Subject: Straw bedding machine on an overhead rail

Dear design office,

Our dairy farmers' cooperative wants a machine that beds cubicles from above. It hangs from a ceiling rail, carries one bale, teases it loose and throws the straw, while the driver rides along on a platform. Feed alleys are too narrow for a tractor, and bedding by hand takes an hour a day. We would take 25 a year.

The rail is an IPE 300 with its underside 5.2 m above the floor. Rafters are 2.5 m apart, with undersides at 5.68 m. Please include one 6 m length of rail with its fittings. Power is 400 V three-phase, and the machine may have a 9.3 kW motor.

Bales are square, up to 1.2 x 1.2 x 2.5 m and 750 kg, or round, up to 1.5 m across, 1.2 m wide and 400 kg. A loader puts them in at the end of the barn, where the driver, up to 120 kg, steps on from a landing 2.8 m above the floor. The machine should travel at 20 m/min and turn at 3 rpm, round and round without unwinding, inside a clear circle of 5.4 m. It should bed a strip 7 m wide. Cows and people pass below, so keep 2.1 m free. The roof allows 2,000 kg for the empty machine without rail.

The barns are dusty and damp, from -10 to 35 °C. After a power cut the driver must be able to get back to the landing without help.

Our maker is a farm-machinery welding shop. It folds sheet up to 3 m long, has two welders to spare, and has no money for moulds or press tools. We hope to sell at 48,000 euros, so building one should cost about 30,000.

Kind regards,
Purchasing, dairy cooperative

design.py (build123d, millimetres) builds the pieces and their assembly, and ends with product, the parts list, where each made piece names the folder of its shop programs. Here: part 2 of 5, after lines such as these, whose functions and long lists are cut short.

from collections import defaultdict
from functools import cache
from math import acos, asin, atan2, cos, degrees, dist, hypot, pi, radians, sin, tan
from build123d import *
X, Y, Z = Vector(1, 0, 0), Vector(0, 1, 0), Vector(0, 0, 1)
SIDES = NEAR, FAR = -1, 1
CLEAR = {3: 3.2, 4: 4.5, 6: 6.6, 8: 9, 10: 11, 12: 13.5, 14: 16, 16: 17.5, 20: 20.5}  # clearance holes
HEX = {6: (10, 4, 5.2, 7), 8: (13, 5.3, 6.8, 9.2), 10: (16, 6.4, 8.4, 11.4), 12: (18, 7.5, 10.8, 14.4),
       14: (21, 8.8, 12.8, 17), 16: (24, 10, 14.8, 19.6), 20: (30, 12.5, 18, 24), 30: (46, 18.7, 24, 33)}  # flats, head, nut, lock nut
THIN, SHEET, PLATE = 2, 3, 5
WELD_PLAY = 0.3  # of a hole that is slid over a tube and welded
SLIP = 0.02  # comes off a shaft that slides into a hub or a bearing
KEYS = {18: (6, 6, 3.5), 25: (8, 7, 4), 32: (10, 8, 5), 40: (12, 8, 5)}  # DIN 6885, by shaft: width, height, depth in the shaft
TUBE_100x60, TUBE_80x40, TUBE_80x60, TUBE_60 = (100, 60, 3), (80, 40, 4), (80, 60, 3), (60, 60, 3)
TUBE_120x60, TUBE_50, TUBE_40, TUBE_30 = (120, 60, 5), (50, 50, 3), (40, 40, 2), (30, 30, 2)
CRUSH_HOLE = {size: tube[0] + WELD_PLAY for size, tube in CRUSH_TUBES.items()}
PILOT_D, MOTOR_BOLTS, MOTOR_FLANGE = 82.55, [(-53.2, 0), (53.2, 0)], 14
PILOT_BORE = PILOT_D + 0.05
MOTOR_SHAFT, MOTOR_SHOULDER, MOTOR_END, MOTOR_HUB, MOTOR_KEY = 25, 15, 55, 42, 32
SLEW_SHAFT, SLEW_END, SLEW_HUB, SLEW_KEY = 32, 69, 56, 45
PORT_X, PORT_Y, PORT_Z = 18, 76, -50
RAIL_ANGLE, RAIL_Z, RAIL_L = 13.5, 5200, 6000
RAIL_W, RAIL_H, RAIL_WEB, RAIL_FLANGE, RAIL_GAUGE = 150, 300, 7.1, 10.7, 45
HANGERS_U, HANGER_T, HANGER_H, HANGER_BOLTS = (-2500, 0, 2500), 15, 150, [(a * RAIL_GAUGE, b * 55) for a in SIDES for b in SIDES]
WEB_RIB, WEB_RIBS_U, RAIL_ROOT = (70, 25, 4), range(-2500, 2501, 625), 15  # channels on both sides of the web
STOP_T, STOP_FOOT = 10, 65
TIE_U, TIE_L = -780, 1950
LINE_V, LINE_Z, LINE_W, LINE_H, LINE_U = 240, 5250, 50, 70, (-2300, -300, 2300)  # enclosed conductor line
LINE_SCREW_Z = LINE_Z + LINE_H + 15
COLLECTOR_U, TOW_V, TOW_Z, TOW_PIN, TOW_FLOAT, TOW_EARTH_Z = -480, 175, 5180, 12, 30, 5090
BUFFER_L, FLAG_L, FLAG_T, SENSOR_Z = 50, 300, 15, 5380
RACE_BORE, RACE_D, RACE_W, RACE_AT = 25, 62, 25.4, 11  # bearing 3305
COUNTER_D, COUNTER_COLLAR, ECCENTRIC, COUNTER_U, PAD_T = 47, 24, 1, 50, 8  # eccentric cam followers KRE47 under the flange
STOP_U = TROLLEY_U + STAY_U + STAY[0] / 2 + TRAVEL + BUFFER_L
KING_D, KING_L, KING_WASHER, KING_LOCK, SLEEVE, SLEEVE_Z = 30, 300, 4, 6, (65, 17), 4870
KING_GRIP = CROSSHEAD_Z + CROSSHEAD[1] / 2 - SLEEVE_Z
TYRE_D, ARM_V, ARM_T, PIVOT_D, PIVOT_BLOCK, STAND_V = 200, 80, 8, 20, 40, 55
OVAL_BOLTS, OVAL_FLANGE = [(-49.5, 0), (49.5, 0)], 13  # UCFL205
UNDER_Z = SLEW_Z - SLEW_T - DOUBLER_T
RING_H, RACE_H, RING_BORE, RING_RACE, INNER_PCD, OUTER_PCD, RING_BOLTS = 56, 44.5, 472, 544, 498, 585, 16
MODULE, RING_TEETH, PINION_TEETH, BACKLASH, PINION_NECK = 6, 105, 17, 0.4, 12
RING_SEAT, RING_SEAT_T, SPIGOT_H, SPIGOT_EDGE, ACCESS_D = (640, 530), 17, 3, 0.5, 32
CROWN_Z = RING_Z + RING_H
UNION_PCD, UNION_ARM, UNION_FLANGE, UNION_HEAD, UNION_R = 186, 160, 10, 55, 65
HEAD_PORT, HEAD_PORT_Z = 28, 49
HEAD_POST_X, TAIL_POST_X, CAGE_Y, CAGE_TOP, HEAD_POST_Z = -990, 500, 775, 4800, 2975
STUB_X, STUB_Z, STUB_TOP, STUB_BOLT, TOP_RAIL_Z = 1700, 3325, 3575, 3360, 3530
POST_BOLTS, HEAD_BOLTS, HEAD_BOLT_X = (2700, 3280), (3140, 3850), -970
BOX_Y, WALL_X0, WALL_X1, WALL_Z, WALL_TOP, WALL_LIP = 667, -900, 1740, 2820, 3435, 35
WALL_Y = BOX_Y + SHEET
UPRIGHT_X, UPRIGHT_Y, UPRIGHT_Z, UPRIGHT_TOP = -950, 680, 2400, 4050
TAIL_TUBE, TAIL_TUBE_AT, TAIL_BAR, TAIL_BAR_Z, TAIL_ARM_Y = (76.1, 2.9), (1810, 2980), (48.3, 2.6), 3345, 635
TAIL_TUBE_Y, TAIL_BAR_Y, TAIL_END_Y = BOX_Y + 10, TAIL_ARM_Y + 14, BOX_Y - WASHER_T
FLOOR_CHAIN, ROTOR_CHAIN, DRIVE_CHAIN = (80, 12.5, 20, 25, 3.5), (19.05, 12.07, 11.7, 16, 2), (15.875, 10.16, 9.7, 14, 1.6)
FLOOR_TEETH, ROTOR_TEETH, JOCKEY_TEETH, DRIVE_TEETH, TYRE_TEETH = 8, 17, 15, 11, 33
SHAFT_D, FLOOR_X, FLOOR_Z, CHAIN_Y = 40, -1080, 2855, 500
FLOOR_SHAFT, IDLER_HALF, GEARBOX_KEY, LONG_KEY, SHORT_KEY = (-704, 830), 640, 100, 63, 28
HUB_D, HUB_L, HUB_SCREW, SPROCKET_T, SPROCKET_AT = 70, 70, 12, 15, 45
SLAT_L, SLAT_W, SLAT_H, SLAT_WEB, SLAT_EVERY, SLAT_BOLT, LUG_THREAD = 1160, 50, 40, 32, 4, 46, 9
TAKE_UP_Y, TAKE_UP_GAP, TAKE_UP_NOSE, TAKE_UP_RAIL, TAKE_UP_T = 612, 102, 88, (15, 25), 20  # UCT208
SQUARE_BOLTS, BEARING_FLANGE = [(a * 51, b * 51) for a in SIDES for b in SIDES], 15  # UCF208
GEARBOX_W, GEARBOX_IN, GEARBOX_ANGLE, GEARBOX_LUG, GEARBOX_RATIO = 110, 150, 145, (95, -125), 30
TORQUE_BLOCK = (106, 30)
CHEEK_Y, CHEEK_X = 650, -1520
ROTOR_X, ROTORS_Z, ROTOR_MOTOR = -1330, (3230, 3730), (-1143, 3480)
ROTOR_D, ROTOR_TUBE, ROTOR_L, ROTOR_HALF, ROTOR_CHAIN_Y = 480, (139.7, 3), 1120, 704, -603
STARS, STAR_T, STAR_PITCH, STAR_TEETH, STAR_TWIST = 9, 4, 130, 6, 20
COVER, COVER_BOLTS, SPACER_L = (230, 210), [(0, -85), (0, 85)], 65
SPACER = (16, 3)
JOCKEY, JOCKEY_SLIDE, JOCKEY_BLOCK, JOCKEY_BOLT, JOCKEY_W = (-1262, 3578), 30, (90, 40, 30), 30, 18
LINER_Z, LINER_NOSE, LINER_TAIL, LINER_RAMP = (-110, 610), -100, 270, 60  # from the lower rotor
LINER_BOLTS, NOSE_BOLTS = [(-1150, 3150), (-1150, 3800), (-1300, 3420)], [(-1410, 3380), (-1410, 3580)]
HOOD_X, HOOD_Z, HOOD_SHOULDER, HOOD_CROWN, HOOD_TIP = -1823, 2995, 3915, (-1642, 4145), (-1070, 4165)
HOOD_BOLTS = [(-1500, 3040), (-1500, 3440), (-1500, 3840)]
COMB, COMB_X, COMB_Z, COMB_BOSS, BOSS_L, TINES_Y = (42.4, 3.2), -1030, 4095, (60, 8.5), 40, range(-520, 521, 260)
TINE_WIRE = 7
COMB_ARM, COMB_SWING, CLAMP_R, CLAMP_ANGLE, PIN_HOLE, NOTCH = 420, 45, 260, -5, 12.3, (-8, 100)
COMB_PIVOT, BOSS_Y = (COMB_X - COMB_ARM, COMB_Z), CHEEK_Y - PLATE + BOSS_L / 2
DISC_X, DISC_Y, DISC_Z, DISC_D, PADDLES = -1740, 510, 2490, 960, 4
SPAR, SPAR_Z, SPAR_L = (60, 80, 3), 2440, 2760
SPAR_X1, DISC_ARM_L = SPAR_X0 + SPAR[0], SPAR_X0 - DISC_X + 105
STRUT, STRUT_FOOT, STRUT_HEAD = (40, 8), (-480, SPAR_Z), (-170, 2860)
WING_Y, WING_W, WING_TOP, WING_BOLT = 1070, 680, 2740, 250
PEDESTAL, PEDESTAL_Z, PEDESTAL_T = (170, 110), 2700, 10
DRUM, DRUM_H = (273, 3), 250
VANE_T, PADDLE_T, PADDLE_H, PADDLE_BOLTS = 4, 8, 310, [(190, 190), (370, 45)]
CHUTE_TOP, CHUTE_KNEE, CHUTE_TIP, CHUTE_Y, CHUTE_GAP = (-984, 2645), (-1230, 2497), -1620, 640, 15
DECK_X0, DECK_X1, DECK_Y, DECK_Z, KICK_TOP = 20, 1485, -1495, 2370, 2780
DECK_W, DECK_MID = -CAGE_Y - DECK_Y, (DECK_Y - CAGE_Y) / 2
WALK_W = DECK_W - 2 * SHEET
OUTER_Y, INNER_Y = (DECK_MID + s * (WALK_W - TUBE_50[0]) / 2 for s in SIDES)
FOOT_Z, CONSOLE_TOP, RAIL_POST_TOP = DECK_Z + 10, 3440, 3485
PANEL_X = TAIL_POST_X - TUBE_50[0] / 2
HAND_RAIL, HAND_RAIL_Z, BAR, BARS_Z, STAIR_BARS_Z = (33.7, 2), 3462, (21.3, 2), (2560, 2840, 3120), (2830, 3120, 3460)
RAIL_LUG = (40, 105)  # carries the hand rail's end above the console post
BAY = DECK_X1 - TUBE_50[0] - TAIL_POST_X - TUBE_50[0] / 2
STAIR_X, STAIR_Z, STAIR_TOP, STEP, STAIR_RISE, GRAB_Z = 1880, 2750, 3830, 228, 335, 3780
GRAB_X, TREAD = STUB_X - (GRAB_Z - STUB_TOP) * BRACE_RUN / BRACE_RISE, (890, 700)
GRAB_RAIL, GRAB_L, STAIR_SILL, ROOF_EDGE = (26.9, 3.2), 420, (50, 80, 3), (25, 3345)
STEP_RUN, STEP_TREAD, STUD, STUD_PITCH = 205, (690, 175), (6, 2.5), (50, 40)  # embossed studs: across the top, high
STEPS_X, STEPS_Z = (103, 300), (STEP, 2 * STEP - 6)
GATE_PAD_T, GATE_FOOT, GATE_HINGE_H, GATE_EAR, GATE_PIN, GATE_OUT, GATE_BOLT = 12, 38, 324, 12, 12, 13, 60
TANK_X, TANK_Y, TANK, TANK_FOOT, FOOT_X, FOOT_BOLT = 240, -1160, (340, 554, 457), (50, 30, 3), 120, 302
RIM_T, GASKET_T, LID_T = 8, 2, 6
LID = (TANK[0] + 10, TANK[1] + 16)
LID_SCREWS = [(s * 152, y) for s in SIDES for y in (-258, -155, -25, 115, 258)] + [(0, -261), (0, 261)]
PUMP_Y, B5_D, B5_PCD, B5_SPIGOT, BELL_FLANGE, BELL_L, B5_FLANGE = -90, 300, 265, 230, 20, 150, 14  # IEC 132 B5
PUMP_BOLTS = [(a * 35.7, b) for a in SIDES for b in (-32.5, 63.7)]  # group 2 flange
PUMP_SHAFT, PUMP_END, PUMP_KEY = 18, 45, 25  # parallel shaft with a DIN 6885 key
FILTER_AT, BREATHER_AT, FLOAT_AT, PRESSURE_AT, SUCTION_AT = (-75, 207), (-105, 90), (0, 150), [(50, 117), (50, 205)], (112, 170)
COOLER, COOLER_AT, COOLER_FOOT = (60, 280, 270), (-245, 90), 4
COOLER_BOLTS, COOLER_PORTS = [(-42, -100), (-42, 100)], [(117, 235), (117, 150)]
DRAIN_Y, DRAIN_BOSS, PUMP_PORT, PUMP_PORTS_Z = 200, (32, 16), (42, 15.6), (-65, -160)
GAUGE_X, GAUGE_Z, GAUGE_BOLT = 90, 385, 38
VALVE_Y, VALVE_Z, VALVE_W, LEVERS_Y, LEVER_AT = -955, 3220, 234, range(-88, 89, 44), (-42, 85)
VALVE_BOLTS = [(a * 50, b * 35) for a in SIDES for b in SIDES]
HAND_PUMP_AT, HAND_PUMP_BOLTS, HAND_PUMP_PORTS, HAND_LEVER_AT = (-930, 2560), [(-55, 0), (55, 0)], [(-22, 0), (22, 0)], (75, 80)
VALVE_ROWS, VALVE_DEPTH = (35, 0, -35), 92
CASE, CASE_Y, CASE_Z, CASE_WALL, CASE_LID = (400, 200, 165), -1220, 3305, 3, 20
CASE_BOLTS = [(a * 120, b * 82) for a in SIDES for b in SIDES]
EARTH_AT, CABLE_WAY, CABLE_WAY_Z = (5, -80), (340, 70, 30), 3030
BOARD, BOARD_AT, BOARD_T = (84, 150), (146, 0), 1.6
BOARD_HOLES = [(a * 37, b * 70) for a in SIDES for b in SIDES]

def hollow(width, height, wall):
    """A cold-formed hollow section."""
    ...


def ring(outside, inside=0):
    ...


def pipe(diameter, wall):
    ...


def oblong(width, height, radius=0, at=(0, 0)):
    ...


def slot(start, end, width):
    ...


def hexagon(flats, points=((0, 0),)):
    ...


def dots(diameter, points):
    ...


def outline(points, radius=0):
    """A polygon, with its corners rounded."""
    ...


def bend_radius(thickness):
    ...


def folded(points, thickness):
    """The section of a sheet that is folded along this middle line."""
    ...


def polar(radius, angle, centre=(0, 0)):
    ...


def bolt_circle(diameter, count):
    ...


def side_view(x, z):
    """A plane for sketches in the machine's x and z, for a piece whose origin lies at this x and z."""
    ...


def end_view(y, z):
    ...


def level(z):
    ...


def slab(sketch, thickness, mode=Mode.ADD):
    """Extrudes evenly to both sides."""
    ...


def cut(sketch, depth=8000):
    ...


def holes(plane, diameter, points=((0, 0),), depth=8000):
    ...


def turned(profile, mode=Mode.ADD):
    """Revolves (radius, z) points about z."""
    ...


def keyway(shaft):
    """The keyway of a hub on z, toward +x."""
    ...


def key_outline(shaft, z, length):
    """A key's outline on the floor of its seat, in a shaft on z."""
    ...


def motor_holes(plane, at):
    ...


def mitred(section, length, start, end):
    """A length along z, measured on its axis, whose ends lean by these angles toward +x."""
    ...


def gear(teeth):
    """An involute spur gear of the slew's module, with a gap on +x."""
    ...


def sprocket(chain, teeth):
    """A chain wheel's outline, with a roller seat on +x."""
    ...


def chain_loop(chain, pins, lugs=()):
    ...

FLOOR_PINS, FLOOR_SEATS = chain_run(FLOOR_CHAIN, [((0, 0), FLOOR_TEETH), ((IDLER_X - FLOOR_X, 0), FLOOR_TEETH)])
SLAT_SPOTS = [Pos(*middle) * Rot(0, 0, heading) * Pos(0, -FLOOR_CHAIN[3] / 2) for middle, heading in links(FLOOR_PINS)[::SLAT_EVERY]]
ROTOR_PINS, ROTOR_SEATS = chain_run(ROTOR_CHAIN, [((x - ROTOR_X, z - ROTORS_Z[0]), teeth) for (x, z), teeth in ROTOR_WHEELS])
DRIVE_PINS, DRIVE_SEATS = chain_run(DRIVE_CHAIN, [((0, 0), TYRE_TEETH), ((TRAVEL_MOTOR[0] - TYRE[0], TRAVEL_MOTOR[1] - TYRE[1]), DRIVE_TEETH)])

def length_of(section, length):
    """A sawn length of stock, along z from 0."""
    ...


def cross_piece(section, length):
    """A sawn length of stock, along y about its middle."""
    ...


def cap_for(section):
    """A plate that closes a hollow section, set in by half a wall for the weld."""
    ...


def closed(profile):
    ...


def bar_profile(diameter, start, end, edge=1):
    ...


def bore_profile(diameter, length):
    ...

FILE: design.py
def make_tail_tube():
    return cross_piece(pipe(*TAIL_TUBE), 2 * TAIL_TUBE_Y)


def make_tail_arm():
    top = TAIL_BAR_Z - TAIL_TUBE_AT[1]
    with BuildPart() as p:
        slab(Plane.XZ * outline([(-22, -205), (15, -205), (52, -10), (36, top + 40), (-36, top + 40), (-52, -20), (-22, -52)], 12), ARM_T)
        holes(Plane.XZ, TAIL_TUBE[0] + WELD_PLAY)
        holes(Plane.XZ, TAIL_BAR[0] + WELD_PLAY, [(0, top)])
    return p.part


def make_tail_bar():
    return cross_piece(pipe(*TAIL_BAR), 2 * TAIL_BAR_Y)


# ---------------------------------------------------------------- chain floor

GEARBOX_Y = -CHEEK_Y - SPACER_L
HUB_KEYS = [(s * (CHAIN_Y - SPROCKET_AT + HUB_L / 2), LONG_KEY) for s in SIDES]
FLOOR_KEYS = HUB_KEYS + [(GEARBOX_W / 2 - GEARBOX_Y, GEARBOX_KEY)]  # along z, which points to the near side
ROTOR_KEYS = [(-ROTOR_CHAIN_Y + 10, SHORT_KEY)]
FLOOR_BAR, IDLER_BAR, ROTOR_BAR = (bar_profile(SHAFT_D, *ends, 0.5) for ends in (FLOOR_SHAFT, (-IDLER_HALF, IDLER_HALF), (-ROTOR_HALF, ROTOR_HALF)))


def keyed_shaft(profile, keys):
    """Bright bar h9, which slides into its bearings and hubs as drawn."""
    with BuildPart() as p:
        turned(closed(profile))
        for z, length in keys:
            extrude(key_outline(SHAFT_D, z, length), 10, mode=Mode.SUBTRACT)
    return p.part


def make_floor_shaft():
    return keyed_shaft(FLOOR_BAR, FLOOR_KEYS)


def make_idler_shaft():
    return keyed_shaft(IDLER_BAR, HUB_KEYS)


def make_sprocket_hub():
    with BuildPart() as p:
        turned(bar_profile(HUB_D, 0, HUB_L) + bore_profile(SHAFT_D, HUB_L)[::-1])
        keyway(SHAFT_D)
        extrude(Plane.XZ * dots(8, [(0, HUB_SCREW)]), HUB_D, dir=Y, mode=Mode.SUBTRACT)
    return p.part


def make_floor_sprocket():
    with BuildPart() as p:
        slab(sprocket(FLOOR_CHAIN, FLOOR_TEETH), SPROCKET_T)
        holes(Plane.XY, HUB_D + WELD_PLAY)
    return p.part


def make_slat():
    edge = SLAT_W / 2 - PLATE / 2
    with BuildPart() as p:
        slab(folded([(-SLAT_W / 2, -PLATE / 2), (edge, -PLATE / 2), (edge, -SLAT_H)], PLATE), SLAT_L)
        for z in range(-CHAIN_Y, CHAIN_Y + 1, CHAIN_Y // 4):  # the gaps between its teeth
            cut(Plane.YZ * outline([(-SLAT_H - 1, z - 50), (-SLAT_WEB, z - 38), (-SLAT_WEB, z + 38), (-SLAT_H - 1, z + 50)]))
        holes(Plane.XZ, CLEAR[8], [(0, s * CHAIN_Y + SLAT_BOLT) for s in SIDES])
    return p.part


TORQUE_AT = polar(hypot(*GEARBOX_LUG), GEARBOX_ANGLE + degrees(atan2(*GEARBOX_LUG[::-1])), (FLOOR_X, FLOOR_Z))


def make_torque_block():  # leads the gearbox's reaction into the head upright
    with BuildPart() as p:
        slab(side_view(*TORQUE_AT) * oblong(*TORQUE_BLOCK, at=(UPRIGHT_X - (TUBE_100x60[0] + TORQUE_BLOCK[0]) / 2, TORQUE_AT[1])), TUBE_100x60[1])
        holes(Plane.XZ, CLEAR[12])
    return p.part


# ---------------------------------------------------------------- head

COMB_PINS = [COMB_PIVOT, polar(CLAMP_R, CLAMP_ANGLE, COMB_PIVOT)]  # pivot bolt, clamp bolt


def cheek(driven):
    view, notch = side_view(ROTOR_X, ROTORS_Z[0]), COMB_BOSS[0] / 2 + 2
    with BuildPart() as p:
        slab(view * outline([(WALL_X0 - 10, 2765), (WALL_X0 - 10, 4050), (-980, 4150), (-1475, 4130), (CHEEK_X, 4060),
                             (CHEEK_X, HOOD_Z), (-1230, HOOD_Z), (-1165, 2930), (-1165, 2765)], 10), PLATE)
        for x, z in [(FLOOR_X, FLOOR_Z)] + [(ROTOR_X, z) for z in ROTORS_Z]:
            cut(view * slot((x, z), (x - 300, z), SHAFT_D + 6))  # the shaft slides in here
            holes(view, CLEAR[14], [(x + a, z + b) for a, b in SQUARE_BOLTS])
        holes(view, CLEAR[16], [(HEAD_BOLT_X, z) for z in HEAD_BOLTS])
        holes(view, CLEAR[8], HOOD_BOLTS + [(ROTOR_X + a, z + b) for z in ROTORS_Z for a, b in COVER_BOLTS])
        cut(view * slot((COMB_X, COMB_Z), (COMB_X + NOTCH[0], COMB_Z + NOTCH[1]), 2 * notch))  # the comb's boss rises out of this notch
        holes(view, PIN_HOLE, COMB_PINS)
        if driven:
            motor_holes(view, ROTOR_MOTOR)
            for x in (JOCKEY[0] - JOCKEY_BOLT, JOCKEY[0] + JOCKEY_BOLT):
                cut(view * slot((x, JOCKEY[1]), (x - JOCKEY_SLIDE, JOCKEY[1]), CLEAR[10]))
            holes(view, CLEAR[8], LINER_BOLTS + NOSE_BOLTS)
            holes(view, CLEAR[12], [TORQUE_AT])
    return p.part


def make_near_cheek():
    return cheek(driven=True)


def make_far_cheek():
    return cheek(driven=False)


def make_rotor_shaft():
    return keyed_shaft(ROTOR_BAR, ROTOR_KEYS)


def make_rotor_tube():
    return length_of(pipe(*ROTOR_TUBE), ROTOR_L)


def make_rotor_end():  # stands out as a guard against wrapping
    return length_of(ring(240, SHAFT_D + WELD_PLAY), PLATE)


def make_rotor_star():  # its teeth lift the straw off the bale, and carry it over the top, under the comb
    tooth = [(98, 0), (170, 22), (ROTOR_D / 2, 40), (ROTOR_D / 2, 42), (165, 37), (98, 45)]
    with BuildPart() as p:
        slab(outline([polar(r, a + k * 360 / STAR_TEETH) for k in range(STAR_TEETH) for r, a in tooth], 2.5), STAR_T)
        holes(Plane.XY, ROTOR_TUBE[0] + WELD_PLAY)
    return p.part


def make_jockey_block():  # slides on the cheek, and is clamped from outside
    with BuildPart() as p:
        extrude(oblong(*JOCKEY_BLOCK[:2]), JOCKEY_BLOCK[2])
        holes(Plane.XY, 16)
        holes(Plane.XY, 10, [(s * JOCKEY_BOLT, 0) for s in SIDES])
    return p.part


LINER_FACE, LINER_LIP, LINER_RELIEF = THIN / 2, 1 - SPACER_L, 6


def liner_half(start, end, fold, bolts):
    """Half of the rotor chain's case, from x = start to end: a tray with a further fold across its outer end."""
    low, high = LINER_Z
    view = side_view(ROTOR_X, ROTORS_Z[0])
    extrude(Plane.YZ.offset(start) * folded([(LINER_LIP, low), (LINER_FACE, low), (LINER_FACE, high), (LINER_LIP, high)], THIN), end - start, dir=X)
    extrude(level(low + LINER_RELIEF) * folded(fold, THIN), high - low - 2 * LINER_RELIEF, dir=Z)
    holes(view, SHAFT_D + 4, [(ROTOR_X, z) for z in ROTORS_Z])
    holes(view, CLEAR[8], bolts)


def make_chain_liner():  # its ramp leads the bale past the chain
    end, tip = LINER_TAIL - LINER_RELIEF, LINER_TAIL + LINER_RAMP
    with BuildPart() as p:
        liner_half(0.5, end, [(200, LINER_FACE), (LINER_TAIL, LINER_FACE), (tip, LINER_FACE - LINER_RAMP)], LINER_BOLTS)
        for z in LINER_Z:  # ears close the ramp's ends
            slab(level(z) * outline([(end, -8), (LINER_TAIL + 8, -8), (tip + 4, LINER_LIP), (end, LINER_LIP)]), THIN)
    return p.part


def make_liner_nose():
    with BuildPart() as p:
        liner_half(LINER_NOSE + LINER_RELIEF, -0.5, [(-50, LINER_FACE), (LINER_NOSE, LINER_FACE), (LINER_NOSE, LINER_LIP)], NOSE_BOLTS)
    return p.part


def make_spacer():
    return length_of(pipe(*SPACER), SPACER_L)


def make_bearing_cover():
    top, relief = SPACER_L + THIN / 2, 2 * (THIN + bend_radius(THIN)) + 2
    with BuildPart() as p:
        for plane, across, along in ((Plane.XZ, *COVER), (Plane.YZ, *COVER[::-1])):
            half = (across - THIN) / 2
            slab(plane * folded([(-half, 1), (-half, top), (half, top), (half, 1)], THIN), along - relief)
        holes(Plane.XY, CLEAR[8], COVER_BOLTS)
        holes(Plane.XY, 11)  # for the grease gun
    return p.part


def make_hood_side():
    view, opening = side_view(HOOD_X, HOOD_Z), CHEEK_X + 40
    with BuildPart() as p:
        slab(view * outline([(HOOD_X, HOOD_Z), (opening, HOOD_Z), (opening, HOOD_SHOULDER), (HOOD_TIP[0], HOOD_TIP[1] - 65), HOOD_TIP,
                             HOOD_CROWN, (HOOD_X, HOOD_SHOULDER)], 6), THIN)
        for z in ROTORS_Z:  # tabs cover the cheek's slots up to the bearing covers
            slab(view * oblong(66, 66, 6, at=(opening, z)), THIN)
        holes(view, CLEAR[8], HOOD_BOLTS)
        holes(view, CLEAR[12], COMB_PINS)
    return p.part


def make_hood_front():
    inset, (x, z) = 6, HOOD_CROWN
    with BuildPart() as p:
        slab(side_view(HOOD_X, HOOD_Z) * folded([(HOOD_X + 45, HOOD_Z + inset), (HOOD_X + inset, HOOD_Z + inset), (HOOD_X + inset, HOOD_SHOULDER - 2),
                                                 (x + 3, z - inset), (x + 45, z - inset)], THIN), 2 * CHEEK_Y)
    return p.part


def make_comb_bar():
    with BuildPart() as p:
        slab(Plane.XZ * pipe(*COMB), 2 * BOSS_Y + BOSS_L)
        holes(Plane.XY, CLEAR[8], [(0, y) for y in (*TINES_Y, -BOSS_Y, BOSS_Y)])
    return p.part


def make_comb_boss():
    with BuildPart() as p:
        slab(Plane.XZ * pipe(*COMB_BOSS), BOSS_L)
        holes(Plane.XY, CLEAR[8])
    return p.part


def make_comb_arm():
    rim, last = CLAMP_R + 30, CLAMP_ANGLE - COMB_SWING
    with BuildPart() as p:
        slab(Plane.XZ * outline([(-28, 24), (COMB_ARM + 40, 40), (COMB_ARM + 40, -40), polar(rim, -10), polar(rim, -32), polar(rim, last - 6), (-28, -18)], 15), PLATE)
        with BuildSketch(Plane.XZ) as way:
            SlotArc(Edge.make_circle(CLAMP_R, start_angle=360 + last, end_angle=360 + CLAMP_ANGLE), PIN_HOLE)
        cut(way.sketch)
        holes(Plane.XZ, 120, [polar(155, -23)])
        holes(Plane.XZ, PIN_HOLE)
        holes(Plane.XZ, COMB_BOSS[0] - 2 * COMB_BOSS[1], [(COMB_ARM, 0)])
    return p.part


# ---------------------------------------------------------------- spreader

def make_spreader_spar():
    with BuildPart() as p:
        slab(Plane.XZ * hollow(*SPAR), SPAR_L)
        holes(Plane.YZ, CRUSH_HOLE[16], [(s * UPRIGHT_Y, 0) for s in SIDES])
        holes(Plane.YZ, CRUSH_HOLE[10], [(s * WING_Y + t * WING_BOLT, 0) for s in SIDES for t in SIDES])
    return p.part


def make_disc_arm():
    return length_of(hollow(*TUBE_100x60), DISC_ARM_L)


def make_spreader_heel():
    return length_of(hollow(*TUBE_50), STRUT_FOOT[0] - TUBE_50[0] / 2 - SPAR_X1)


def make_heel_bar():
    return cross_piece(hollow(*TUBE_50), 2 * WALL_Y)


def make_spreader_strut():
    with BuildPart() as p:
        extrude(level(-25) * oblong(*STRUT), dist(STRUT_FOOT, STRUT_HEAD) + 55)
        holes(Plane.XZ, CLEAR[12])
    return p.part


CHUTE_SLOPE = atan2(CHUTE_TOP[1] - CHUTE_KNEE[1], CHUTE_TOP[0] - CHUTE_KNEE[0])


def on_chute(x, side):
    """A point of the slope's upper (1) or lower (-1) face."""
    return x, CHUTE_KNEE[1] + (x - CHUTE_KNEE[0]) * tan(CHUTE_SLOPE) + side * THIN / 2 / cos(CHUTE_SLOPE)


def make_chute():  # leads what falls off the floor's end onto the discs
    with BuildPart() as p:
        slab(side_view(*CHUTE_KNEE) * folded([CHUTE_TOP, CHUTE_KNEE, (CHUTE_TIP, CHUTE_KNEE[1])], THIN), 2 * CHUTE_Y)
        holes(Plane.XY, DISC_D + 2 * CHUTE_GAP, [(DISC_X - CHUTE_KNEE[0], s * DISC_Y) for s in SIDES])
    return p.part


def make_chute_rib():
    foot, ends = SPAR_Z + TUBE_100x60[1] / 2, (CHUTE_KNEE[0] + 10, CHUTE_TOP[0] - 10)
    with BuildPart() as p:
        slab(side_view(*CHUTE_KNEE) * outline([(ends[0], foot), (ends[1] - 60, foot), on_chute(ends[1], -1), on_chute(ends[0], -1)]), SHEET)
    return p.part


def make_chute_ridge():  # parts the straw between the discs, and carries the chute's nose
    (x, z), top = CHUTE_KNEE, on_chute(CHUTE_TOP[0] - 110, 1)
    flat = z + THIN / 2
    with BuildPart() as p:
        slab(side_view(x, z) * outline([(CHUTE_TIP + 10, flat), (x - 6, flat), on_chute(x + 6, 1), top, (top[0], top[1] + 10), (CHUTE_TIP + 10, flat + 25)]), SHEET)
    return p.part


def make_wing():
    top = WING_TOP - SPAR_Z - THIN / 2
    with BuildPart() as p:
        slab(Plane.XZ * folded([(THIN / 2, -25), (THIN / 2, top), (-240, top)], THIN), WING_W)
        chamfer(p.edges().filter_by(Axis.Z).group_by(Axis.X)[0], 90)
        holes(Plane.YZ, CLEAR[10], [(s * WING_BOLT, 0) for s in SIDES])
    return p.part


def make_pedestal_leg():
    return length_of(oblong(8, 80), PEDESTAL_Z - SPAR_Z - TUBE_100x60[1] / 2)


def make_pedestal_top():
    with BuildPart() as p:
        extrude(oblong(*PEDESTAL, 10), PEDESTAL_T)
        motor_holes(Plane.XY, (0, 0))
    return p.part


def make_disc():
    return length_of(ring(DISC_D, DRUM[0] - 20), SHEET)


def make_disc_drum():
    return length_of(pipe(*DRUM), DRUM_H)


def make_drum_lid():
    return length_of(ring(DRUM[0] + 10, HUB_D + WELD_PLAY), PLATE)


def make_disc_hub():
    with BuildPart() as p:
        turned(bar_profile(HUB_D, 0, MOTOR_HUB) + bore_profile(MOTOR_SHAFT, MOTOR_HUB)[::-1])
        keyway(MOTOR_SHAFT)
    return p.part


def make_disc_vane():
    root = DRUM[0] / 2
    with BuildPart() as p:
        slab(Plane.XZ * outline([(root, 0), (430, 0), (430, 60), (210, 235), (root, 235)]), VANE_T)
        holes(Plane.XZ, CLEAR[8], PADDLE_BOLTS)
    return p.part


def make_paddle():
    root = DRUM[0] / 2 + 12
    with BuildPart() as p:
        slab(Plane.XZ * outline([(root, 6), (DISC_D / 2, 6), (DISC_D / 2, PADDLE_H), (root, PADDLE_H)], 10), PADDLE_T)
        holes(Plane.XZ, CLEAR[8], PADDLE_BOLTS)
    return p.part


def make_paddle_clamp():
    with BuildPart() as p:
        slab(Plane.XZ * slot(*PADDLE_BOLTS, 36), VANE_T)
        holes(Plane.XZ, CLEAR[8], PADDLE_BOLTS)
    return p.part


# ---------------------------------------------------------------- platform

def make_deck():
    half = (DECK_W - SHEET) / 2
    with BuildPart() as p:
        extrude(Plane.YZ * folded([(-half, 60), (-half, SHEET / 2), (half, SHEET / 2), (half, KICK_TOP - DECK_Z)], SHEET), DECK_X1 - DECK_X0, dir=X)
        holes(side_view(DECK_X0, DECK_Z), CLEAR[16], [(TAIL_POST_X, POST_BOLTS[0])])
        holes(Plane.XY, CLEAR[10], [(TANK_X - DECK_X0 + a * FOOT_X, TANK_Y - DECK_MID + b * FOOT_BOLT) for a in SIDES for b in SIDES])
        holes(Plane.XY, 45, [(TANK_X - DECK_X0, TANK_Y - DECK_MID + DRAIN_Y)])  # under the drain plug
    return p.part


def make_deck_bearer():
    return cross_piece(hollow(*TUBE_50), WALK_W - 2 * TUBE_50[0])


def make_outer_console_post():
    return length_of(hollow(*TUBE_50), CONSOLE_TOP - FOOT_Z)


def make_inner_console_post():
    with BuildPart() as p:
        extrude(hollow(*TUBE_50), CONSOLE_TOP - FOOT_Z)
        holes(Plane.XZ, CRUSH_HOLE[16], [(0, z - FOOT_Z) for z in POST_BOLTS])
    return p.part


def make_rail_post():
    return length_of(hollow(*TUBE_50), RAIL_POST_TOP - FOOT_Z)


def make_stair_post():
    return length_of(hollow(*TUBE_50), STAIR_TOP - STAIR_Z)


def make_post_cap():
    return cap_for(TUBE_50)


def make_rail_lug():
    with BuildPart() as p:
        slab(Plane.YZ * oblong(*RAIL_LUG, 4), PLATE)
    return p.part


def make_hand_rail():
    return length_of(pipe(*HAND_RAIL), BAY - PLATE)


def make_guard_bar():
    return length_of(pipe(*BAR), BAY)


STAIR_ANGLE, STAIR_BAR_L = degrees(atan2(STAIR_RISE, STAIR_X - DECK_X1)), hypot(STAIR_RISE, STAIR_X - DECK_X1)


def make_stair_bar():
    with BuildPart() as p:
        mitred(pipe(*BAR), STAIR_BAR_L, -STAIR_ANGLE, -STAIR_ANGLE)
    return p.part


def make_grab_rail():
    with BuildPart() as p:
        extrude(pipe(*GRAB_RAIL), GRAB_L)
        holes(Plane.YZ, CLEAR[8], [(0, STAIR_X - GRAB_X)])
    return p.part


def make_grab_rail_boss():  # on the long brace
    return length_of(ring(25, 8), -INNER_Y - GRAB_RAIL[0] / 2 - CAGE_Y)


def stud_grid(size):
    """The first stud and the counts of a staggered field in the middle of a plate."""
    counts = [int((length - margin) // pitch) + 1 for length, margin, pitch in zip(size, (120, 90), STUD_PITCH)]
    return (-(counts[0] - 0.5) * STUD_PITCH[0] / 2, -(counts[1] - 1) * STUD_PITCH[1] / 2), counts


def studded(size):
    """Non-slip plate."""
    (x, y), (columns, rows) = stud_grid(size)
    top, height = STUD
    with BuildPart() as p:
        extrude(oblong(*size), THIN)
        for z, mode in ((THIN, Mode.ADD), (0, Mode.SUBTRACT)):
            with Locations(*[(x + (i + k % 2 / 2) * STUD_PITCH[0], y + k * STUD_PITCH[1], z) for i in range(columns) for k in range(rows)]):
                Cone(top / 2 + height, top / 2, height, align=(Align.CENTER, Align.CENTER, Align.MIN), mode=mode)
    return p.part


def make_tread_plate():
    return studded(TREAD)


def make_step_tread():
    return studded(STEP_TREAD)


def make_stair():
    (low, high), first, run = STEPS_Z, SHEET / 2, STAIR_X - DECK_X1
    with BuildPart() as p:
        slab(Plane.XZ * folded([(first, 0), (first, low), (STEP_RUN, low), (STEP_RUN, high), (run, high)], SHEET), WALK_W)
    return p.part


def make_stringer():
    end = STAIR_X + TUBE_50[0] - 10
    with BuildPart() as p:
        slab(side_view(DECK_X1, DECK_Z) * outline([(DECK_X1, DECK_Z), (DECK_X1 + 15, DECK_Z), (end, STAIR_Z), (end, 3000), (DECK_X1, 2655)]), SHEET)
    return p.part


def make_stair_sill():
    return cross_piece(hollow(*STAIR_SILL), WALK_W - 2 * TUBE_50[0])


def make_gate_pad():
    with BuildPart() as p:
        slab(Plane.XZ * oblong(GATE_FOOT, GATE_HINGE_H), GATE_PAD_T)
        holes(Plane.XZ, 8, [(0, s * GATE_BOLT) for s in SIDES])
    return p.part


def make_tie_plate():
    view, end = side_view(STUB_X, STUB_BOLT), STAIR_X + TUBE_50[0] - 10
    with BuildPart() as p:
        slab(view * outline([(STUB_X - 40, 3420), (STUB_X - 40, 3300), (STUB_X + 90, 3020), (end, 3020), (end, 3420)], 8), SHEET)
        holes(Plane.XZ, CLEAR[16])
    return p.part


def make_console_panel():
    view = end_view(DECK_MID, DECK_Z)
    with BuildPart() as p:
        extrude(view * outline([(OUTER_Y, FOOT_Z + 15), (INNER_Y, FOOT_Z + 15), (INNER_Y, CONSOLE_TOP - 10), (OUTER_Y, CONSOLE_TOP - 10)], 5), -SHEET)
        holes(view, CLEAR[8], [(VALVE_Y + y, VALVE_Z + z) for y, z in VALVE_BOLTS])
        holes(view, CLEAR[6], [(CASE_Y + y, CASE_Z + z) for y, z in CASE_BOLTS + [EARTH_AT]])
        holes(view, CLEAR[10], [(HAND_PUMP_AT[0] + y, HAND_PUMP_AT[1] + z) for y, z in HAND_PUMP_BOLTS])
        holes(view, 26, [(HAND_PUMP_AT[0] + y, HAND_PUMP_AT[1] + z) for y, z in HAND_PUMP_PORTS])
        cut(view * oblong(*CABLE_WAY, at=(CASE_Y, CABLE_WAY_Z)))
    return p.part


def make_console_roof():
    top = CONSOLE_TOP + THIN / 2
    with BuildPart() as p:
        slab(side_view(PANEL_X, CONSOLE_TOP) * folded([(PANEL_X + TUBE_50[0], top), (PANEL_X - 10, top), ROOF_EDGE], THIN), WALK_W)
        slope = Plane(origin=(-10, VALVE_Y - DECK_MID, THIN / 2), x_dir=Y, z_dir=(ROOF_EDGE[1] - top, 0, PANEL_X - 10 - ROOF_EDGE[0]))
        cut(slope * oblong(VALVE_W, 76, 10, at=(0, 48)), 20)  # for the levers
    return p.part


def make_roof_gusset():
    view, back = side_view(TAIL_POST_X, POST_BOLTS[1]), PANEL_X + TUBE_50[0]
    with BuildPart() as p:
        slab(view * outline([(back, CONSOLE_TOP + 6), (PANEL_X - 10, CONSOLE_TOP + 6), (290, 3406), (PANEL_X, 3240), (back, 3240)], 3), SHEET)
        holes(Plane.XZ, CLEAR[16])
    return p.part


# ---------------------------------------------------------------- oil tank and interlock board

BELL_BOLTS = bolt_circle(B5_PCD, 8)[::2]


def make_drain_boss():  # M16 x 1.5
    return length_of(ring(DRAIN_BOSS[0], 16), DRAIN_BOSS[1])


def make_tank_shell():
    half = (TANK[1] + SHEET) / 2
    with BuildPart() as p:
        slab(Plane.YZ * folded([(-half, TANK[2]), (-half, SHEET / 2), (half, SHEET / 2), (half, TANK[2])], SHEET), TANK[0] - 2 * SHEET)
        holes(Plane.XZ.offset(half), CLEAR[10], [(GAUGE_X, GAUGE_Z + s * GAUGE_BOLT) for s in SIDES], depth=2 * SHEET)
        holes(Plane.XY, CLEAR[16], [(0, DRAIN_Y)])
    return p.part


def make_tank_side():
    with BuildPart() as p:
        slab(Plane.YZ * oblong(LID[1], TANK[2], at=(0, TANK[2] / 2)), SHEET)
    return p.part


def make_tank_foot():
    with BuildPart() as p:
        slab(Plane.XZ * hollow(*TANK_FOOT), 2 * FOOT_BOLT + 40)
        holes(Plane.XY, CRUSH_HOLE[10], [(0, s * FOOT_BOLT) for s in SIDES])
    return p.part


def lid_frame(thickness, hole):
    with BuildPart() as p:
        extrude(oblong(*LID, 4), thickness)
        cut(oblong(LID[0] - 72, LID[1] - 80, 25))
        holes(Plane.XY, hole, LID_SCREWS)
    return p.part


def make_tank_rim():
    return lid_frame(RIM_T, 8)


def make_tank_gasket():
    return lid_frame(GASKET_T, CLEAR[8])


def make_tank_lid():
    with BuildPart() as p:
        extrude(oblong(*LID, 4), LID_T)
        extrude(oblong(160, COOLER[1] - 40, 10, at=(COOLER_AT[0] + 20, COOLER_AT[1])), LID_T)  # the cooler's shelf
        holes(Plane.XY, CLEAR[8], [(COOLER_AT[0] + x, COOLER_AT[1] + y) for x, y in COOLER_BOLTS])
        holes(Plane.XY, CLEAR[8], LID_SCREWS + [(FILTER_AT[0] + s * 45, FILTER_AT[1]) for s in SIDES])
        holes(Plane.XY, B5_SPIGOT + 5, [(0, PUMP_Y)])
        holes(Plane.XY, CLEAR[12], [(x, y + PUMP_Y) for x, y in BELL_BOLTS])
        holes(Plane.XY, 66, [FILTER_AT])
        holes(Plane.XY, CLEAR[20], [BREATHER_AT, FLOAT_AT, SUCTION_AT, *PRESSURE_AT])
    return p.part


def make_interlock_board():
    with BuildPart() as p:
        extrude(oblong(*BOARD), BOARD_T)
        holes(Plane.XY, CLEAR[3], BOARD_HOLES)
    return p.part


# ---------------------------------------------------------------- standard parts

def hex_bolt(size, length):
    flats, head, _, _ = HEX[size]
    with BuildPart() as p:
        extrude(hexagon(flats), head)
        extrude(ring(size), -length)
    return p.part


def hex_nut(size, locking=True):
    flats, _, height, overall = HEX[size]
    with BuildPart() as p:
        extrude(hexagon(flats), height)
        if locking:
            extrude(ring(0.87 * flats), overall)
        holes(Plane.XY, size)
    return p.part


def fine_nut(size, flats, height):
    with BuildPart() as p:
        extrude(hexagon(flats), height)
        holes(Plane.XY, size)
    return p.part


KING_LOCK_AT = KING_GRIP + KING_WASHER + HEX[KING_D][2] + 4  # from the head

def make_king_bolt():
    with BuildPart() as p:
        add(hex_bolt(KING_D, KING_L))
        holes(Plane.XZ, KING_LOCK, [(0, -KING_LOCK_AT)])
    return p.part


def make_castle_nut():
    _, _, height, overall = HEX[KING_D]
    with BuildPart() as p:
        add(hex_nut(KING_D))
        with BuildSketch(level(height)):
            with PolarLocations(0, 3, 90):
                Rectangle(60, KING_LOCK + 1)
        extrude(amount=overall, mode=Mode.SUBTRACT)
    return p.part


def make_spring_pin():
    return cross_piece(pipe(KING_LOCK + 0.04, 1.2), 45)


def sunk_screw(length):
    with BuildPart() as p:
        turned(closed([(3, -length), (3, -3.7), (6.7, 0)]))
        extrude(hexagon(4), -2.6, mode=Mode.SUBTRACT)
    return p.part


def pan_screw(size, length, head, height):
    with BuildPart() as p:
        turned(closed([(size / 2, -length), (size / 2, 0), (head / 2, 0), (head / 2, 0.45 * height), (0.3 * head, height)]))
    return p.part


def make_set_screw():
    with BuildPart() as p:
        turned(closed([(3.4, -8), (4, -7.4), (4, 0)]))
        extrude(hexagon(4), -3, mode=Mode.SUBTRACT)
    return p.part


def shaft_key(shaft, length):
    """A parallel key, as it lies in a shaft on z."""
    with BuildPart() as p:
        extrude(key_outline(shaft, 0, length), KEYS[shaft][1])
    return p.part


def circlip(outside, inside, thickness):
    with BuildPart() as p:
        extrude(ring(outside, inside), thickness)
        cut(oblong(outside, inside / 6, at=(outside / 2, 0)))
    return p.part


# ---------------------------------------------------------------- bought units

def make_rail():
    with BuildPart() as p:
        slab(Plane.XZ * oblong(RAIL_W, RAIL_H, at=(0, RAIL_H / 2)), RAIL_L)
        for s in SIDES:
            cut(Plane.XZ * oblong(RAIL_W, RAIL_H - 2 * RAIL_FLANGE, RAIL_ROOT, at=(s * (RAIL_W + RAIL_WEB) / 2, RAIL_H / 2)))
        holes(level(RAIL_H), CLEAR[16], [(a, u + b) for a, b in HANGER_BOLTS for u in HANGERS_U], 40)
        holes(level(RAIL_H), CLEAR[10], [(s * RAIL_GAUGE, TIE_U) for s in SIDES] + [(RAIL_GAUGE, u) for u in LINE_U], 40)
        holes(Plane.XY, CLEAR[12], [(s * RAIL_GAUGE, t * (STOP_U + STOP_T / 2 + STOP_FOOT)) for s in SIDES for t in SIDES], 40)
    return p.part


def make_buffer():
    with BuildPart() as p:
        turned(closed([(5, -25), (5, 0), (25, 0), (25, BUFFER_L - 8), (20, BUFFER_L)]))
    return p.part


def make_conductor_line():
    with BuildPart() as p:
        slab(Plane.XZ * oblong(LINE_W, LINE_H, 5, at=(0, LINE_H / 2)), RAIL_L)
        for u in LINE_U:  # hanger clips
            slab(Plane.XZ.offset(-u) * oblong(LINE_W + 10, 60, 3, at=(0, LINE_H)), 40)
        cut(Plane.XZ * oblong(LINE_W - 8, LINE_H - 8, at=(0, LINE_H / 2)))
        cut(Plane.XZ * oblong(14, 20))
        holes(Plane.YZ.offset(LINE_W / 2 + 5), 8, [(u, LINE_SCREW_Z - LINE_Z) for u in LINE_U], 40)
    return p.part


def make_collector():
    with BuildPart() as p:
        slab(Plane.YZ * oblong(200, LINE_H - 10, 10, at=(0, LINE_H / 2)), LINE_W - 10)
        slab(Plane.YZ * oblong(120, 40), 10)
        slab(Plane.YZ * oblong(150, 85, 8, at=(0, -52)), LINE_W)
        slab(Plane.YZ * dots(30, [(s * 70, 19.05) for s in SIDES]), LINE_W - 12)  # its wheels run on the line's floor
        extrude(Plane.YZ * dots(TOW_PIN, [(0, TOW_Z - LINE_Z)]), TOW_V - LINE_V - TOW_FLOAT - 5)
    return p.part


def make_limit_switch():
    with BuildPart() as p:
        turned(closed([(9, -57), (9, 14), (6, 14), (6, 26)]))
        extrude(hexagon(24), 4)
    return p.part


def make_wheel_bearing_outer():
    return length_of(ring(RACE_D, 43.6), RACE_W)


def make_wheel_bearing_inner():
    return length_of(ring(43.4, RACE_BORE), RACE_W)


def make_guide_roller():
    with BuildPart() as p:
        turned(closed([(14, -15), (15, -14), (15, -2), (14, -1), (11, -1), (11, 0), (6, 0), (6, 25)]))
    return p.part


def make_counter_roller():
    tread = COUNTER_D / 2
    with BuildPart() as p:
        turned(closed([(tread - 1, -25), (tread, -24), (tread, -2), (tread - 1, -1), (18.5, -1), (18.5, 0), (10, 0), (10, 40.4)]))
        extrude(dots(COUNTER_COLLAR - 0.04, [(0, -ECCENTRIC)]), 18)
        extrude(level(40.4) * hexagon(10), -6, mode=Mode.SUBTRACT)
    return p.part


def make_drive_tyre():
    rim = [(MOTOR_SHAFT / 2, 30), (25, 30), (25, 8), (75, 8), (78, 25), (TYRE_D / 2 - 3, 25), (TYRE_D / 2, 22)]
    with BuildPart() as p:
        turned(rim + [(r, -z) for r, z in rim[::-1]])
        extrude(level(30) * ring(50, MOTOR_SHAFT), 16)
        keyway(MOTOR_SHAFT)
        set_screw_hole(38, 26)
    return p.part


def set_screw_hole(z, reach):
    extrude(Plane.XZ * dots(8, [(0, z)]), reach, dir=Y, mode=Mode.SUBTRACT)


SPROCKET_SCREW = 18


def hub_sprocket(chain, teeth, bore, hub):
    with BuildPart() as p:
        slab(sprocket(chain, teeth), chain[2] - 0.7)
        extrude(ring(hub), 25)
        holes(Plane.XY, bore)
        keyway(bore)
        set_screw_hole(SPROCKET_SCREW, hub)
    return p.part


def make_tyre_sprocket():
    return hub_sprocket(DRIVE_CHAIN, TYRE_TEETH, MOTOR_SHAFT, 60)


def make_travel_sprocket():
    return hub_sprocket(DRIVE_CHAIN, DRIVE_TEETH, MOTOR_SHAFT, 39)


def make_rotor_sprocket():
    return hub_sprocket(ROTOR_CHAIN, ROTOR_TEETH, SHAFT_D, 70)


def make_motor_sprocket():
    return hub_sprocket(ROTOR_CHAIN, ROTOR_TEETH, MOTOR_SHAFT, 60)


def make_jockey_sprocket():
    with BuildPart() as p:
        slab(sprocket(ROTOR_CHAIN, JOCKEY_TEETH), ROTOR_CHAIN[2] - 0.7)
        holes(Plane.XY, 28.2)
        holes(Plane.XY, 34.2, depth=6.2)
    return p.part


def make_jockey_ring():
    with BuildPart() as p:
        slab(ring(28, 16.2), JOCKEY_W)
        slab(ring(34, 16.2), 6)  # the row of balls
    return p.part


def make_travel_chain():
    return chain_loop(DRIVE_CHAIN, DRIVE_PINS)


def make_rotor_chain():
    return chain_loop(ROTOR_CHAIN, ROTOR_PINS)


def make_floor_chain():
    return chain_loop(FLOOR_CHAIN, FLOOR_PINS, SLAT_SPOTS)


INSERTS = {25: (38, 34, 30), 40: (56, 49, 44)}  # by bore: the inner ring's outside and width, the height of its set screw


def insert_ring(bore):
    outside, width, screw = INSERTS[bore]
    with BuildPart() as p:
        extrude(level(2) * ring(outside, bore), width)
        extrude(level(10) * ring(outside + 10, bore), 10)  # the row of balls
        set_screw_hole(screw, outside)
    return p.part


def insert_seat(bore):
    holes(Plane.XY, INSERTS[bore][0] + 0.2)
    holes(level(15), INSERTS[bore][0] + 10.2, depth=10.2)


def make_insert_25():
    return insert_ring(25)


def make_insert_40():
    return insert_ring(40)


def make_oval_bearing():
    with BuildPart() as p:
        extrude(outline([(-82, 0), (0, -38), (82, 0), (0, 38)], 13), OVAL_FLANGE)
        extrude(ring(64), 24)
        insert_seat(25)
        holes(Plane.XY, CLEAR[14], OVAL_BOLTS)
    return p.part


def make_flange_bearing():
    with BuildPart() as p:
        extrude(oblong(130, 130, 14), BEARING_FLANGE)
        turned(closed([(54, BEARING_FLANGE), (48, 36)]))
        insert_seat(40)
        holes(Plane.XY, CLEAR[14], SQUARE_BOLTS)
    return p.part


TAKE_UP_MIDDLE = 20


def make_take_up_bearing():
    with BuildPart() as p:
        slab(level(TAKE_UP_MIDDLE) * outline([(-TAKE_UP_NOSE, -40), (-42, -57), (42, -57), (56, -25), (56, 25), (42, 57), (-42, 57), (-TAKE_UP_NOSE, 40)], 5), 33)
        for s in SIDES:
            cut(level(TAKE_UP_MIDDLE) * oblong(300, 20, at=(0, s * (TAKE_UP_GAP / 2 + 10))), 16)
        insert_seat(40)
    return p.part


def orbital_case(length, brake=False, shaft=MOTOR_SHAFT):
    with BuildPart() as p:
        turned(closed([(PILOT_D / 2, 0), (PILOT_D / 2, 4.5), (PILOT_D / 2 - 1.5, 6)]))
        extrude(outline([(-82, 0), (0, -54), (82, 0), (0, 54)], 16), -MOTOR_FLANGE)
        extrude(ring(80), -length)
        extrude(level(-length + 8) * ring(84), 40)  # gear set
        if brake:
            extrude(level(-length + 55) * ring(84), 65)
        extrude(Plane.XZ * oblong(68, 46, 5, at=(0, PORT_Z)), PORT_Y - 26, dir=Y)
        extrude(Plane.XZ * hexagon(24, [(s * PORT_X, PORT_Z) for s in SIDES]), PORT_Y, dir=Y)  # G1/2 banjos
        holes(Plane.XY, CLEAR[12], MOTOR_BOLTS)
        holes(Plane.XY, shaft + 5.1, depth=80)
        holes(level(-30), shaft + 15.2, depth=20.2)
    return p.part


def orbital_shaft(shaft=MOTOR_SHAFT, end=MOTOR_END, key=MOTOR_KEY):
    r, seat = shaft / 2, (shaft - SLIP) / 2
    with BuildPart() as p:
        turned(closed([(r + 7.5, -40), (r + 7.5, -20), (r + 2.5, -20), (r + 2.5, MOTOR_SHOULDER), (seat, MOTOR_SHOULDER), (seat, end - 1), (r - 1, end)]))
        extrude(key_outline(shaft, end - 3 - key / 2, key), KEYS[shaft][1])
        holes(level(end), 8, depth=2 * 18)
    return p.part


def make_head_motor():
    return orbital_case(135)


def make_disc_motor():
    return orbital_case(132)


def make_floor_motor():
    return orbital_case(128)


def make_slew_motor():
    return orbital_case(141, shaft=SLEW_SHAFT)


def make_travel_motor():
    return orbital_case(205, brake=True)


def make_gearbox():
    with BuildPart() as p:
        extrude(ring(210), GEARBOX_W)
        extrude(slot((0, 0), (GEARBOX_IN, 0), 150), GEARBOX_W)
        extrude(slot((60, -50), GEARBOX_LUG, 44), BEARING_FLANGE)
        extrude(dots(30, [GEARBOX_LUG]), TUBE_100x60[1] - SPACER_L)
        holes(Plane.XY, 60.2)
        holes(level(GEARBOX_W / 2), 180.2, depth=30.2)
        holes(level(GEARBOX_W / 2), 119.2, [(GEARBOX_IN, 0)], 20.2)
        holes(Plane.XY, CLEAR[12], [GEARBOX_LUG])
        holes(level(GEARBOX_W), PILOT_BORE, [(GEARBOX_IN, 0)], 2 * 8)
        holes(level(GEARBOX_W), 45.2, [(GEARBOX_IN, 0)], 2 * 65)
        holes(level(GEARBOX_W), 12, [(GEARBOX_IN + b, a) for a, b in MOTOR_BOLTS], 2 * 26)
    return p.part


def make_gearbox_output():
    with BuildPart() as p:
        extrude(ring(60, SHAFT_D), GEARBOX_W)
        slab(level(GEARBOX_W / 2) * ring(180, SHAFT_D), 30)
        keyway(SHAFT_D)
    return p.part


def make_gearbox_input():
    with BuildPart() as p:
        extrude(level(MOTOR_SHOULDER) * ring(45, MOTOR_SHAFT), 49.9)
        slab(level(GEARBOX_W / 2) * ring(119, MOTOR_SHAFT), 20)
        keyway(MOTOR_SHAFT)
    return p.part


def make_slew_ring_outer():
    with BuildPart() as p:
        extrude(gear(RING_TEETH), RACE_H, dir=Z)
        holes(Plane.XY, RING_RACE + 1)
        holes(level(RING_H / 2), RING_RACE + 20.2, depth=20.2)
        holes(Plane.XY, 12, RING_HOLES, 2 * 28)
    return p.part


RING_HOLES = [polar(OUTER_PCD / 2, (k + 0.5) * 360 / RING_BOLTS - RAIL_ANGLE) for k in range(RING_BOLTS)]


def make_slew_ring_inner():
    with BuildPart() as p:
        extrude(level(RING_H - RACE_H) * ring(RING_RACE - 1, RING_BORE), RACE_H)
        slab(level(RING_H / 2) * ring(RING_RACE + 20, RING_BORE), 20)  # the row of balls
        holes(Plane.XY, CLEAR[12], bolt_circle(INNER_PCD, RING_BOLTS))
    return p.part


def make_union_spindle():
    flange, ports = UNION_PCD / 2 + 12, [(s * HEAD_PORT, HEAD_PORT_Z) for s in SIDES]
    top, under = -SPIGOT_H, -SPIGOT_H - UNION_FLANGE
    with BuildPart() as p:
        turned(closed([(35, -160), (35, -140), (25, -140), (25, under), (flange, under), (flange, top), (UNION_HEAD, top), (UNION_HEAD, 70)]))
        extrude(Plane.YZ * hexagon(19, ports), UNION_HEAD + 1, dir=-X)  # G1/4 adaptors: to the slew motor
        extrude(Plane.XZ * hexagon(19, ports), UNION_HEAD + 1, dir=Y)  # to the travel motor
        holes(Plane.XY, CLEAR[8], bolt_circle(UNION_PCD, 4))
    return p.part


def make_union_housing():
    with BuildPart() as p:
        turned([(0, -172), (UNION_R - 5, -172), (UNION_R, -167), (UNION_R, -30), (25.1, -30), (25.1, -139.9), (35.1, -139.9), (35.1, -160.1), (0, -160.1)])
        extrude(level(UNDER_Z - CROWN_Z) * slot((60, 0), (UNION_ARM, 0), 30), -PLATE)
        extrude(Plane.YZ.offset(-38) * oblong(106, 70, 8, at=(0, -128)), 38 - UNION_R)  # the face for its six ports
        holes(Plane.XY, CLEAR[8], [(UNION_ARM, 0)])
    return p.part


def make_spring_tine():
    coil = COMB[0] / 2 + 2 + TINE_WIRE / 2
    with BuildPart() as p:
        extrude(level(COMB[0] / 2) * oblong(24, 34, 8), TINE_WIRE)  # the loop under its bolt
        for s in SIDES:
            slab(Plane.XZ.offset(s * 32) * pipe(2 * coil + TINE_WIRE + 1, TINE_WIRE + 1), 36)
            extrude(Plane(origin=(coil * sin(radians(18)), s * 45, -coil * cos(radians(18))), z_dir=(-cos(radians(18)), 0, -sin(radians(18)))) * ring(TINE_WIRE), 380)
        holes(Plane.XY, CLEAR[8])
    return p.part


def make_electric_motor():
    with BuildPart() as p:
        turned(closed([(B5_SPIGOT / 2, -4), (B5_SPIGOT / 2, 0), (B5_D / 2, 0), (B5_D / 2, B5_FLANGE), (100, B5_FLANGE), (100, 60), (108, 70),
                       (108, 310), (120, 310), (120, 395), (100, 415)]))
        with BuildSketch(level(80)):
            with PolarLocations(112, 24):
                Rectangle(16, 5)
        extrude(amount=225)  # cooling fins
        extrude(Plane.YZ * oblong(110, 110, 10, at=(0, 170)), 170)  # terminal box
        holes(Plane.XY, CLEAR[12], bolt_circle(B5_PCD, 4), 40)
        holes(Plane.XY, 40.2, depth=200)
        holes(level(180), 130.6, depth=160.4)
    return p.part


def make_electric_rotor():
    with BuildPart() as p:
        turned(closed([(19, -80), (19, 0), (20, 0), (20, 100), (65, 100), (65, 260)]))
        extrude(Plane.YZ * slot((0, -68), (0, -22), 10), 22)  # key
    return p.part


def make_bell_housing():
    with BuildPart() as p:
        turned([(B5_D / 2, 0), (B5_D / 2, -BELL_FLANGE), (116, -BELL_FLANGE), (92, -BELL_L), (18.3, -BELL_L), (18.3, 16 - BELL_L),
                (86, 16 - BELL_L), (108, -6), (B5_SPIGOT / 2 + 0.05, -6), (B5_SPIGOT / 2 + 0.05, 0)])
        holes(Plane.XY, 12, bolt_circle(B5_PCD, 4), 2 * 18)
        holes(level(-BELL_FLANGE), 12, BELL_BOLTS, 2 * 18)
        holes(level(-BELL_L), 8, PUMP_BOLTS, 2 * 16)
    return p.part


def make_coupling():
    with BuildPart() as p:
        turned([(19, -35), (32, -35), (32, -70), (40, -70), (40, -105), (26, -105), (26, -130), (PUMP_SHAFT / 2, -130), (PUMP_SHAFT / 2, -80), (19, -80)])
        extrude(level(-80) * oblong(22.3, 10, at=(11.15, 0)), 50, mode=Mode.SUBTRACT)
        keyway(PUMP_SHAFT)
        set_screw_hole(-52, 40)
    return p.part


def make_tandem_pump():
    with BuildPart() as p:
        extrude(ring(36.5), 5)
        extrude(oblong(90, 116, 8, at=(0, 15.6)), -19)
        extrude(oblong(56, 100, 24, at=(0, 15.6)), -205)
        ports = [(PUMP_PORT[1], z) for z in PUMP_PORTS_Z]
        slab(Plane.YZ * dots(44, ports), 2 * PUMP_PORT[0])
        holes(Plane.YZ.offset(-PUMP_PORT[0]), 26, ports, 2 * 16)  # inlets, M26 x 1.5
        holes(Plane.XY, CLEAR[8], PUMP_BOLTS, 40)
        holes(Plane.XY, PUMP_SHAFT + 0.1, depth=380)
        holes(level(-65), 36.2, depth=24.2)
    return p.part


def make_pump_shaft():
    r = PUMP_SHAFT / 2
    with BuildPart() as p:
        turned(closed([(r, -185), (r, -77), (18, -77), (18, -53), (r, -53), (r, PUMP_END)]))
        extrude(key_outline(PUMP_SHAFT, PUMP_END - 3 - PUMP_KEY / 2, PUMP_KEY), KEYS[PUMP_SHAFT][1])
    return p.part


def make_suction_strainer():
    with BuildPart() as p:
        extrude(level(-14) * ring(26), 66)
        extrude(hexagon(32), 8)
        extrude(Plane.YZ * dots(22, [(0, 38)]), 70)
        extrude(Plane.YZ.offset(70) * dots(46, [(0, 38)]), 90)
    return p.part


def make_drain_plug():
    with BuildPart() as p:
        turned(closed([(8, -16), (8, 0), (10.5, 0), (10.5, 3)]))
        extrude(hexagon(17), 9)
    return p.part


def make_return_filter():
    with BuildPart() as p:
        turned(closed([(12, -300), (12, -150), (32, -150), (32, 0), (35, 0), (35, 55), (20, 65)]))
        extrude(slot((-45, 0), (45, 0), 24), 10)
        holes(Plane.XY, CLEAR[8], [(-45, 0), (45, 0)])
    return p.part


def make_oil_cooler():
    depth, width, height = COOLER
    with BuildPart() as p:
        extrude(oblong(depth, width, 4), height)
        extrude(oblong(depth + 24, width - 40, 4, at=(-12, 0)), COOLER_FOOT)
        extrude(Plane.YZ * dots(205, [(-20, height / 2)]), depth / 2 + 35)  # fan guard
        extrude(Plane.YZ * dots(90, [(-20, height / 2)]), depth / 2 + 60)  # fan motor
        extrude(Plane.YZ * hexagon(27, COOLER_PORTS), depth / 2 + 20)
        with BuildSketch(Plane.YZ.offset(-depth / 2)):
            with Locations((0, height / 2)), GridLocations(20, 0, 13, 1):
                Rectangle(14, height - 70)
        extrude(amount=4, mode=Mode.SUBTRACT)  # the fins between its tubes
        holes(Plane.XY, CLEAR[8], COOLER_BOLTS)
    return p.part


def make_breather():
    with BuildPart() as p:
        turned(closed([(10, -12), (10, 0), (15, 0), (15, 20), (23, 20), (23, 45), (18, 50)]))
    return p.part


def make_oil_switch():
    with BuildPart() as p:
        turned(closed([(8, -200), (8, -170), (4, -170), (4, -12), (10, -12), (10, 0), (12, 0), (12, 40)]))
        extrude(hexagon(27), 10)
    return p.part


def make_bulkhead_union():
    with BuildPart() as p:
        slab(ring(20), 56)
        extrude(hexagon(27), 10)
        holes(Plane.XY, 11)
    return p.part


def make_sight_glass():
    with BuildPart() as p:
        extrude(slot((0, -GAUGE_BOLT), (0, GAUGE_BOLT), 30), 18)
        extrude(dots(10, [(0, s * GAUGE_BOLT) for s in SIDES]), -17)
    return p.part


def make_valve_bank():
    x, z = LEVER_AT
    with BuildPart() as p:
        extrude(Plane.YZ * oblong(VALVE_W, 110, 6), -80)
        extrude(level(-85) * dots(32, [(x, y) for y in LEVERS_Y]), 40)  # centring springs and detents
        extrude(level(-85) * oblong(30, 120, 4, at=(x, LEVERS_Y[1])), -20)  # neutral switch of the three detented spools
        for y in LEVERS_Y:
            extrude(level(55) * oblong(36, 34, 4, at=(x, y)), 45)
            extrude(level(z - 16) * oblong(40, 12.2, at=(x, y)), 40, mode=Mode.SUBTRACT)
            holes(Plane.XZ.offset(-y), 8.1, [LEVER_AT], 28)
        extrude(Plane.XZ.offset(VALVE_W / 2) * dots(63, [(-55, 42)]), 26)  # pressure gauge
        extrude(Plane.YZ * hexagon(22, [(y, z) for y in LEVERS_Y for z in VALVE_ROWS]), -VALVE_DEPTH)  # port adaptors
        holes(Plane.YZ, 8, VALVE_BOLTS, 2 * 16)
    return p.part


def make_valve_lever():
    with BuildPart() as p:
        slab(Plane.XZ * ring(24), 12)
        slab(Plane.XZ * ring(8), 27)
        turned(closed([(5, 0), (5, 205), (12, 212), (16, 235), (13, 247), (6, 252)]))
    return p.part


def make_hand_pump():
    x, z = HAND_LEVER_AT
    with BuildPart() as p:
        extrude(Plane.YZ * oblong(140, 90, 8), 10)
        extrude(Plane.YZ * oblong(80, 90, 8), 100)
        extrude(level(45) * oblong(36, 36, 4, at=(x, 0)), z - 30)
        extrude(level(z - 20) * oblong(40, 16.2, at=(x, 0)), 40, mode=Mode.SUBTRACT)
        holes(Plane.XZ, 10.1, [HAND_LEVER_AT], 30)
        extrude(Plane.YZ * dots(22, HAND_PUMP_PORTS), -30)  # its ports stand through the panel
        holes(Plane.YZ, CLEAR[10], HAND_PUMP_BOLTS)
    return p.part


def make_hand_lever():
    with BuildPart() as p:
        slab(Plane.XZ * ring(30), 16)
        slab(Plane.XZ * ring(10), 29)
        turned(closed([(7.5, 0), (7.5, 340), (13, 345), (13, 445), (10, 450)]))
    return p.part
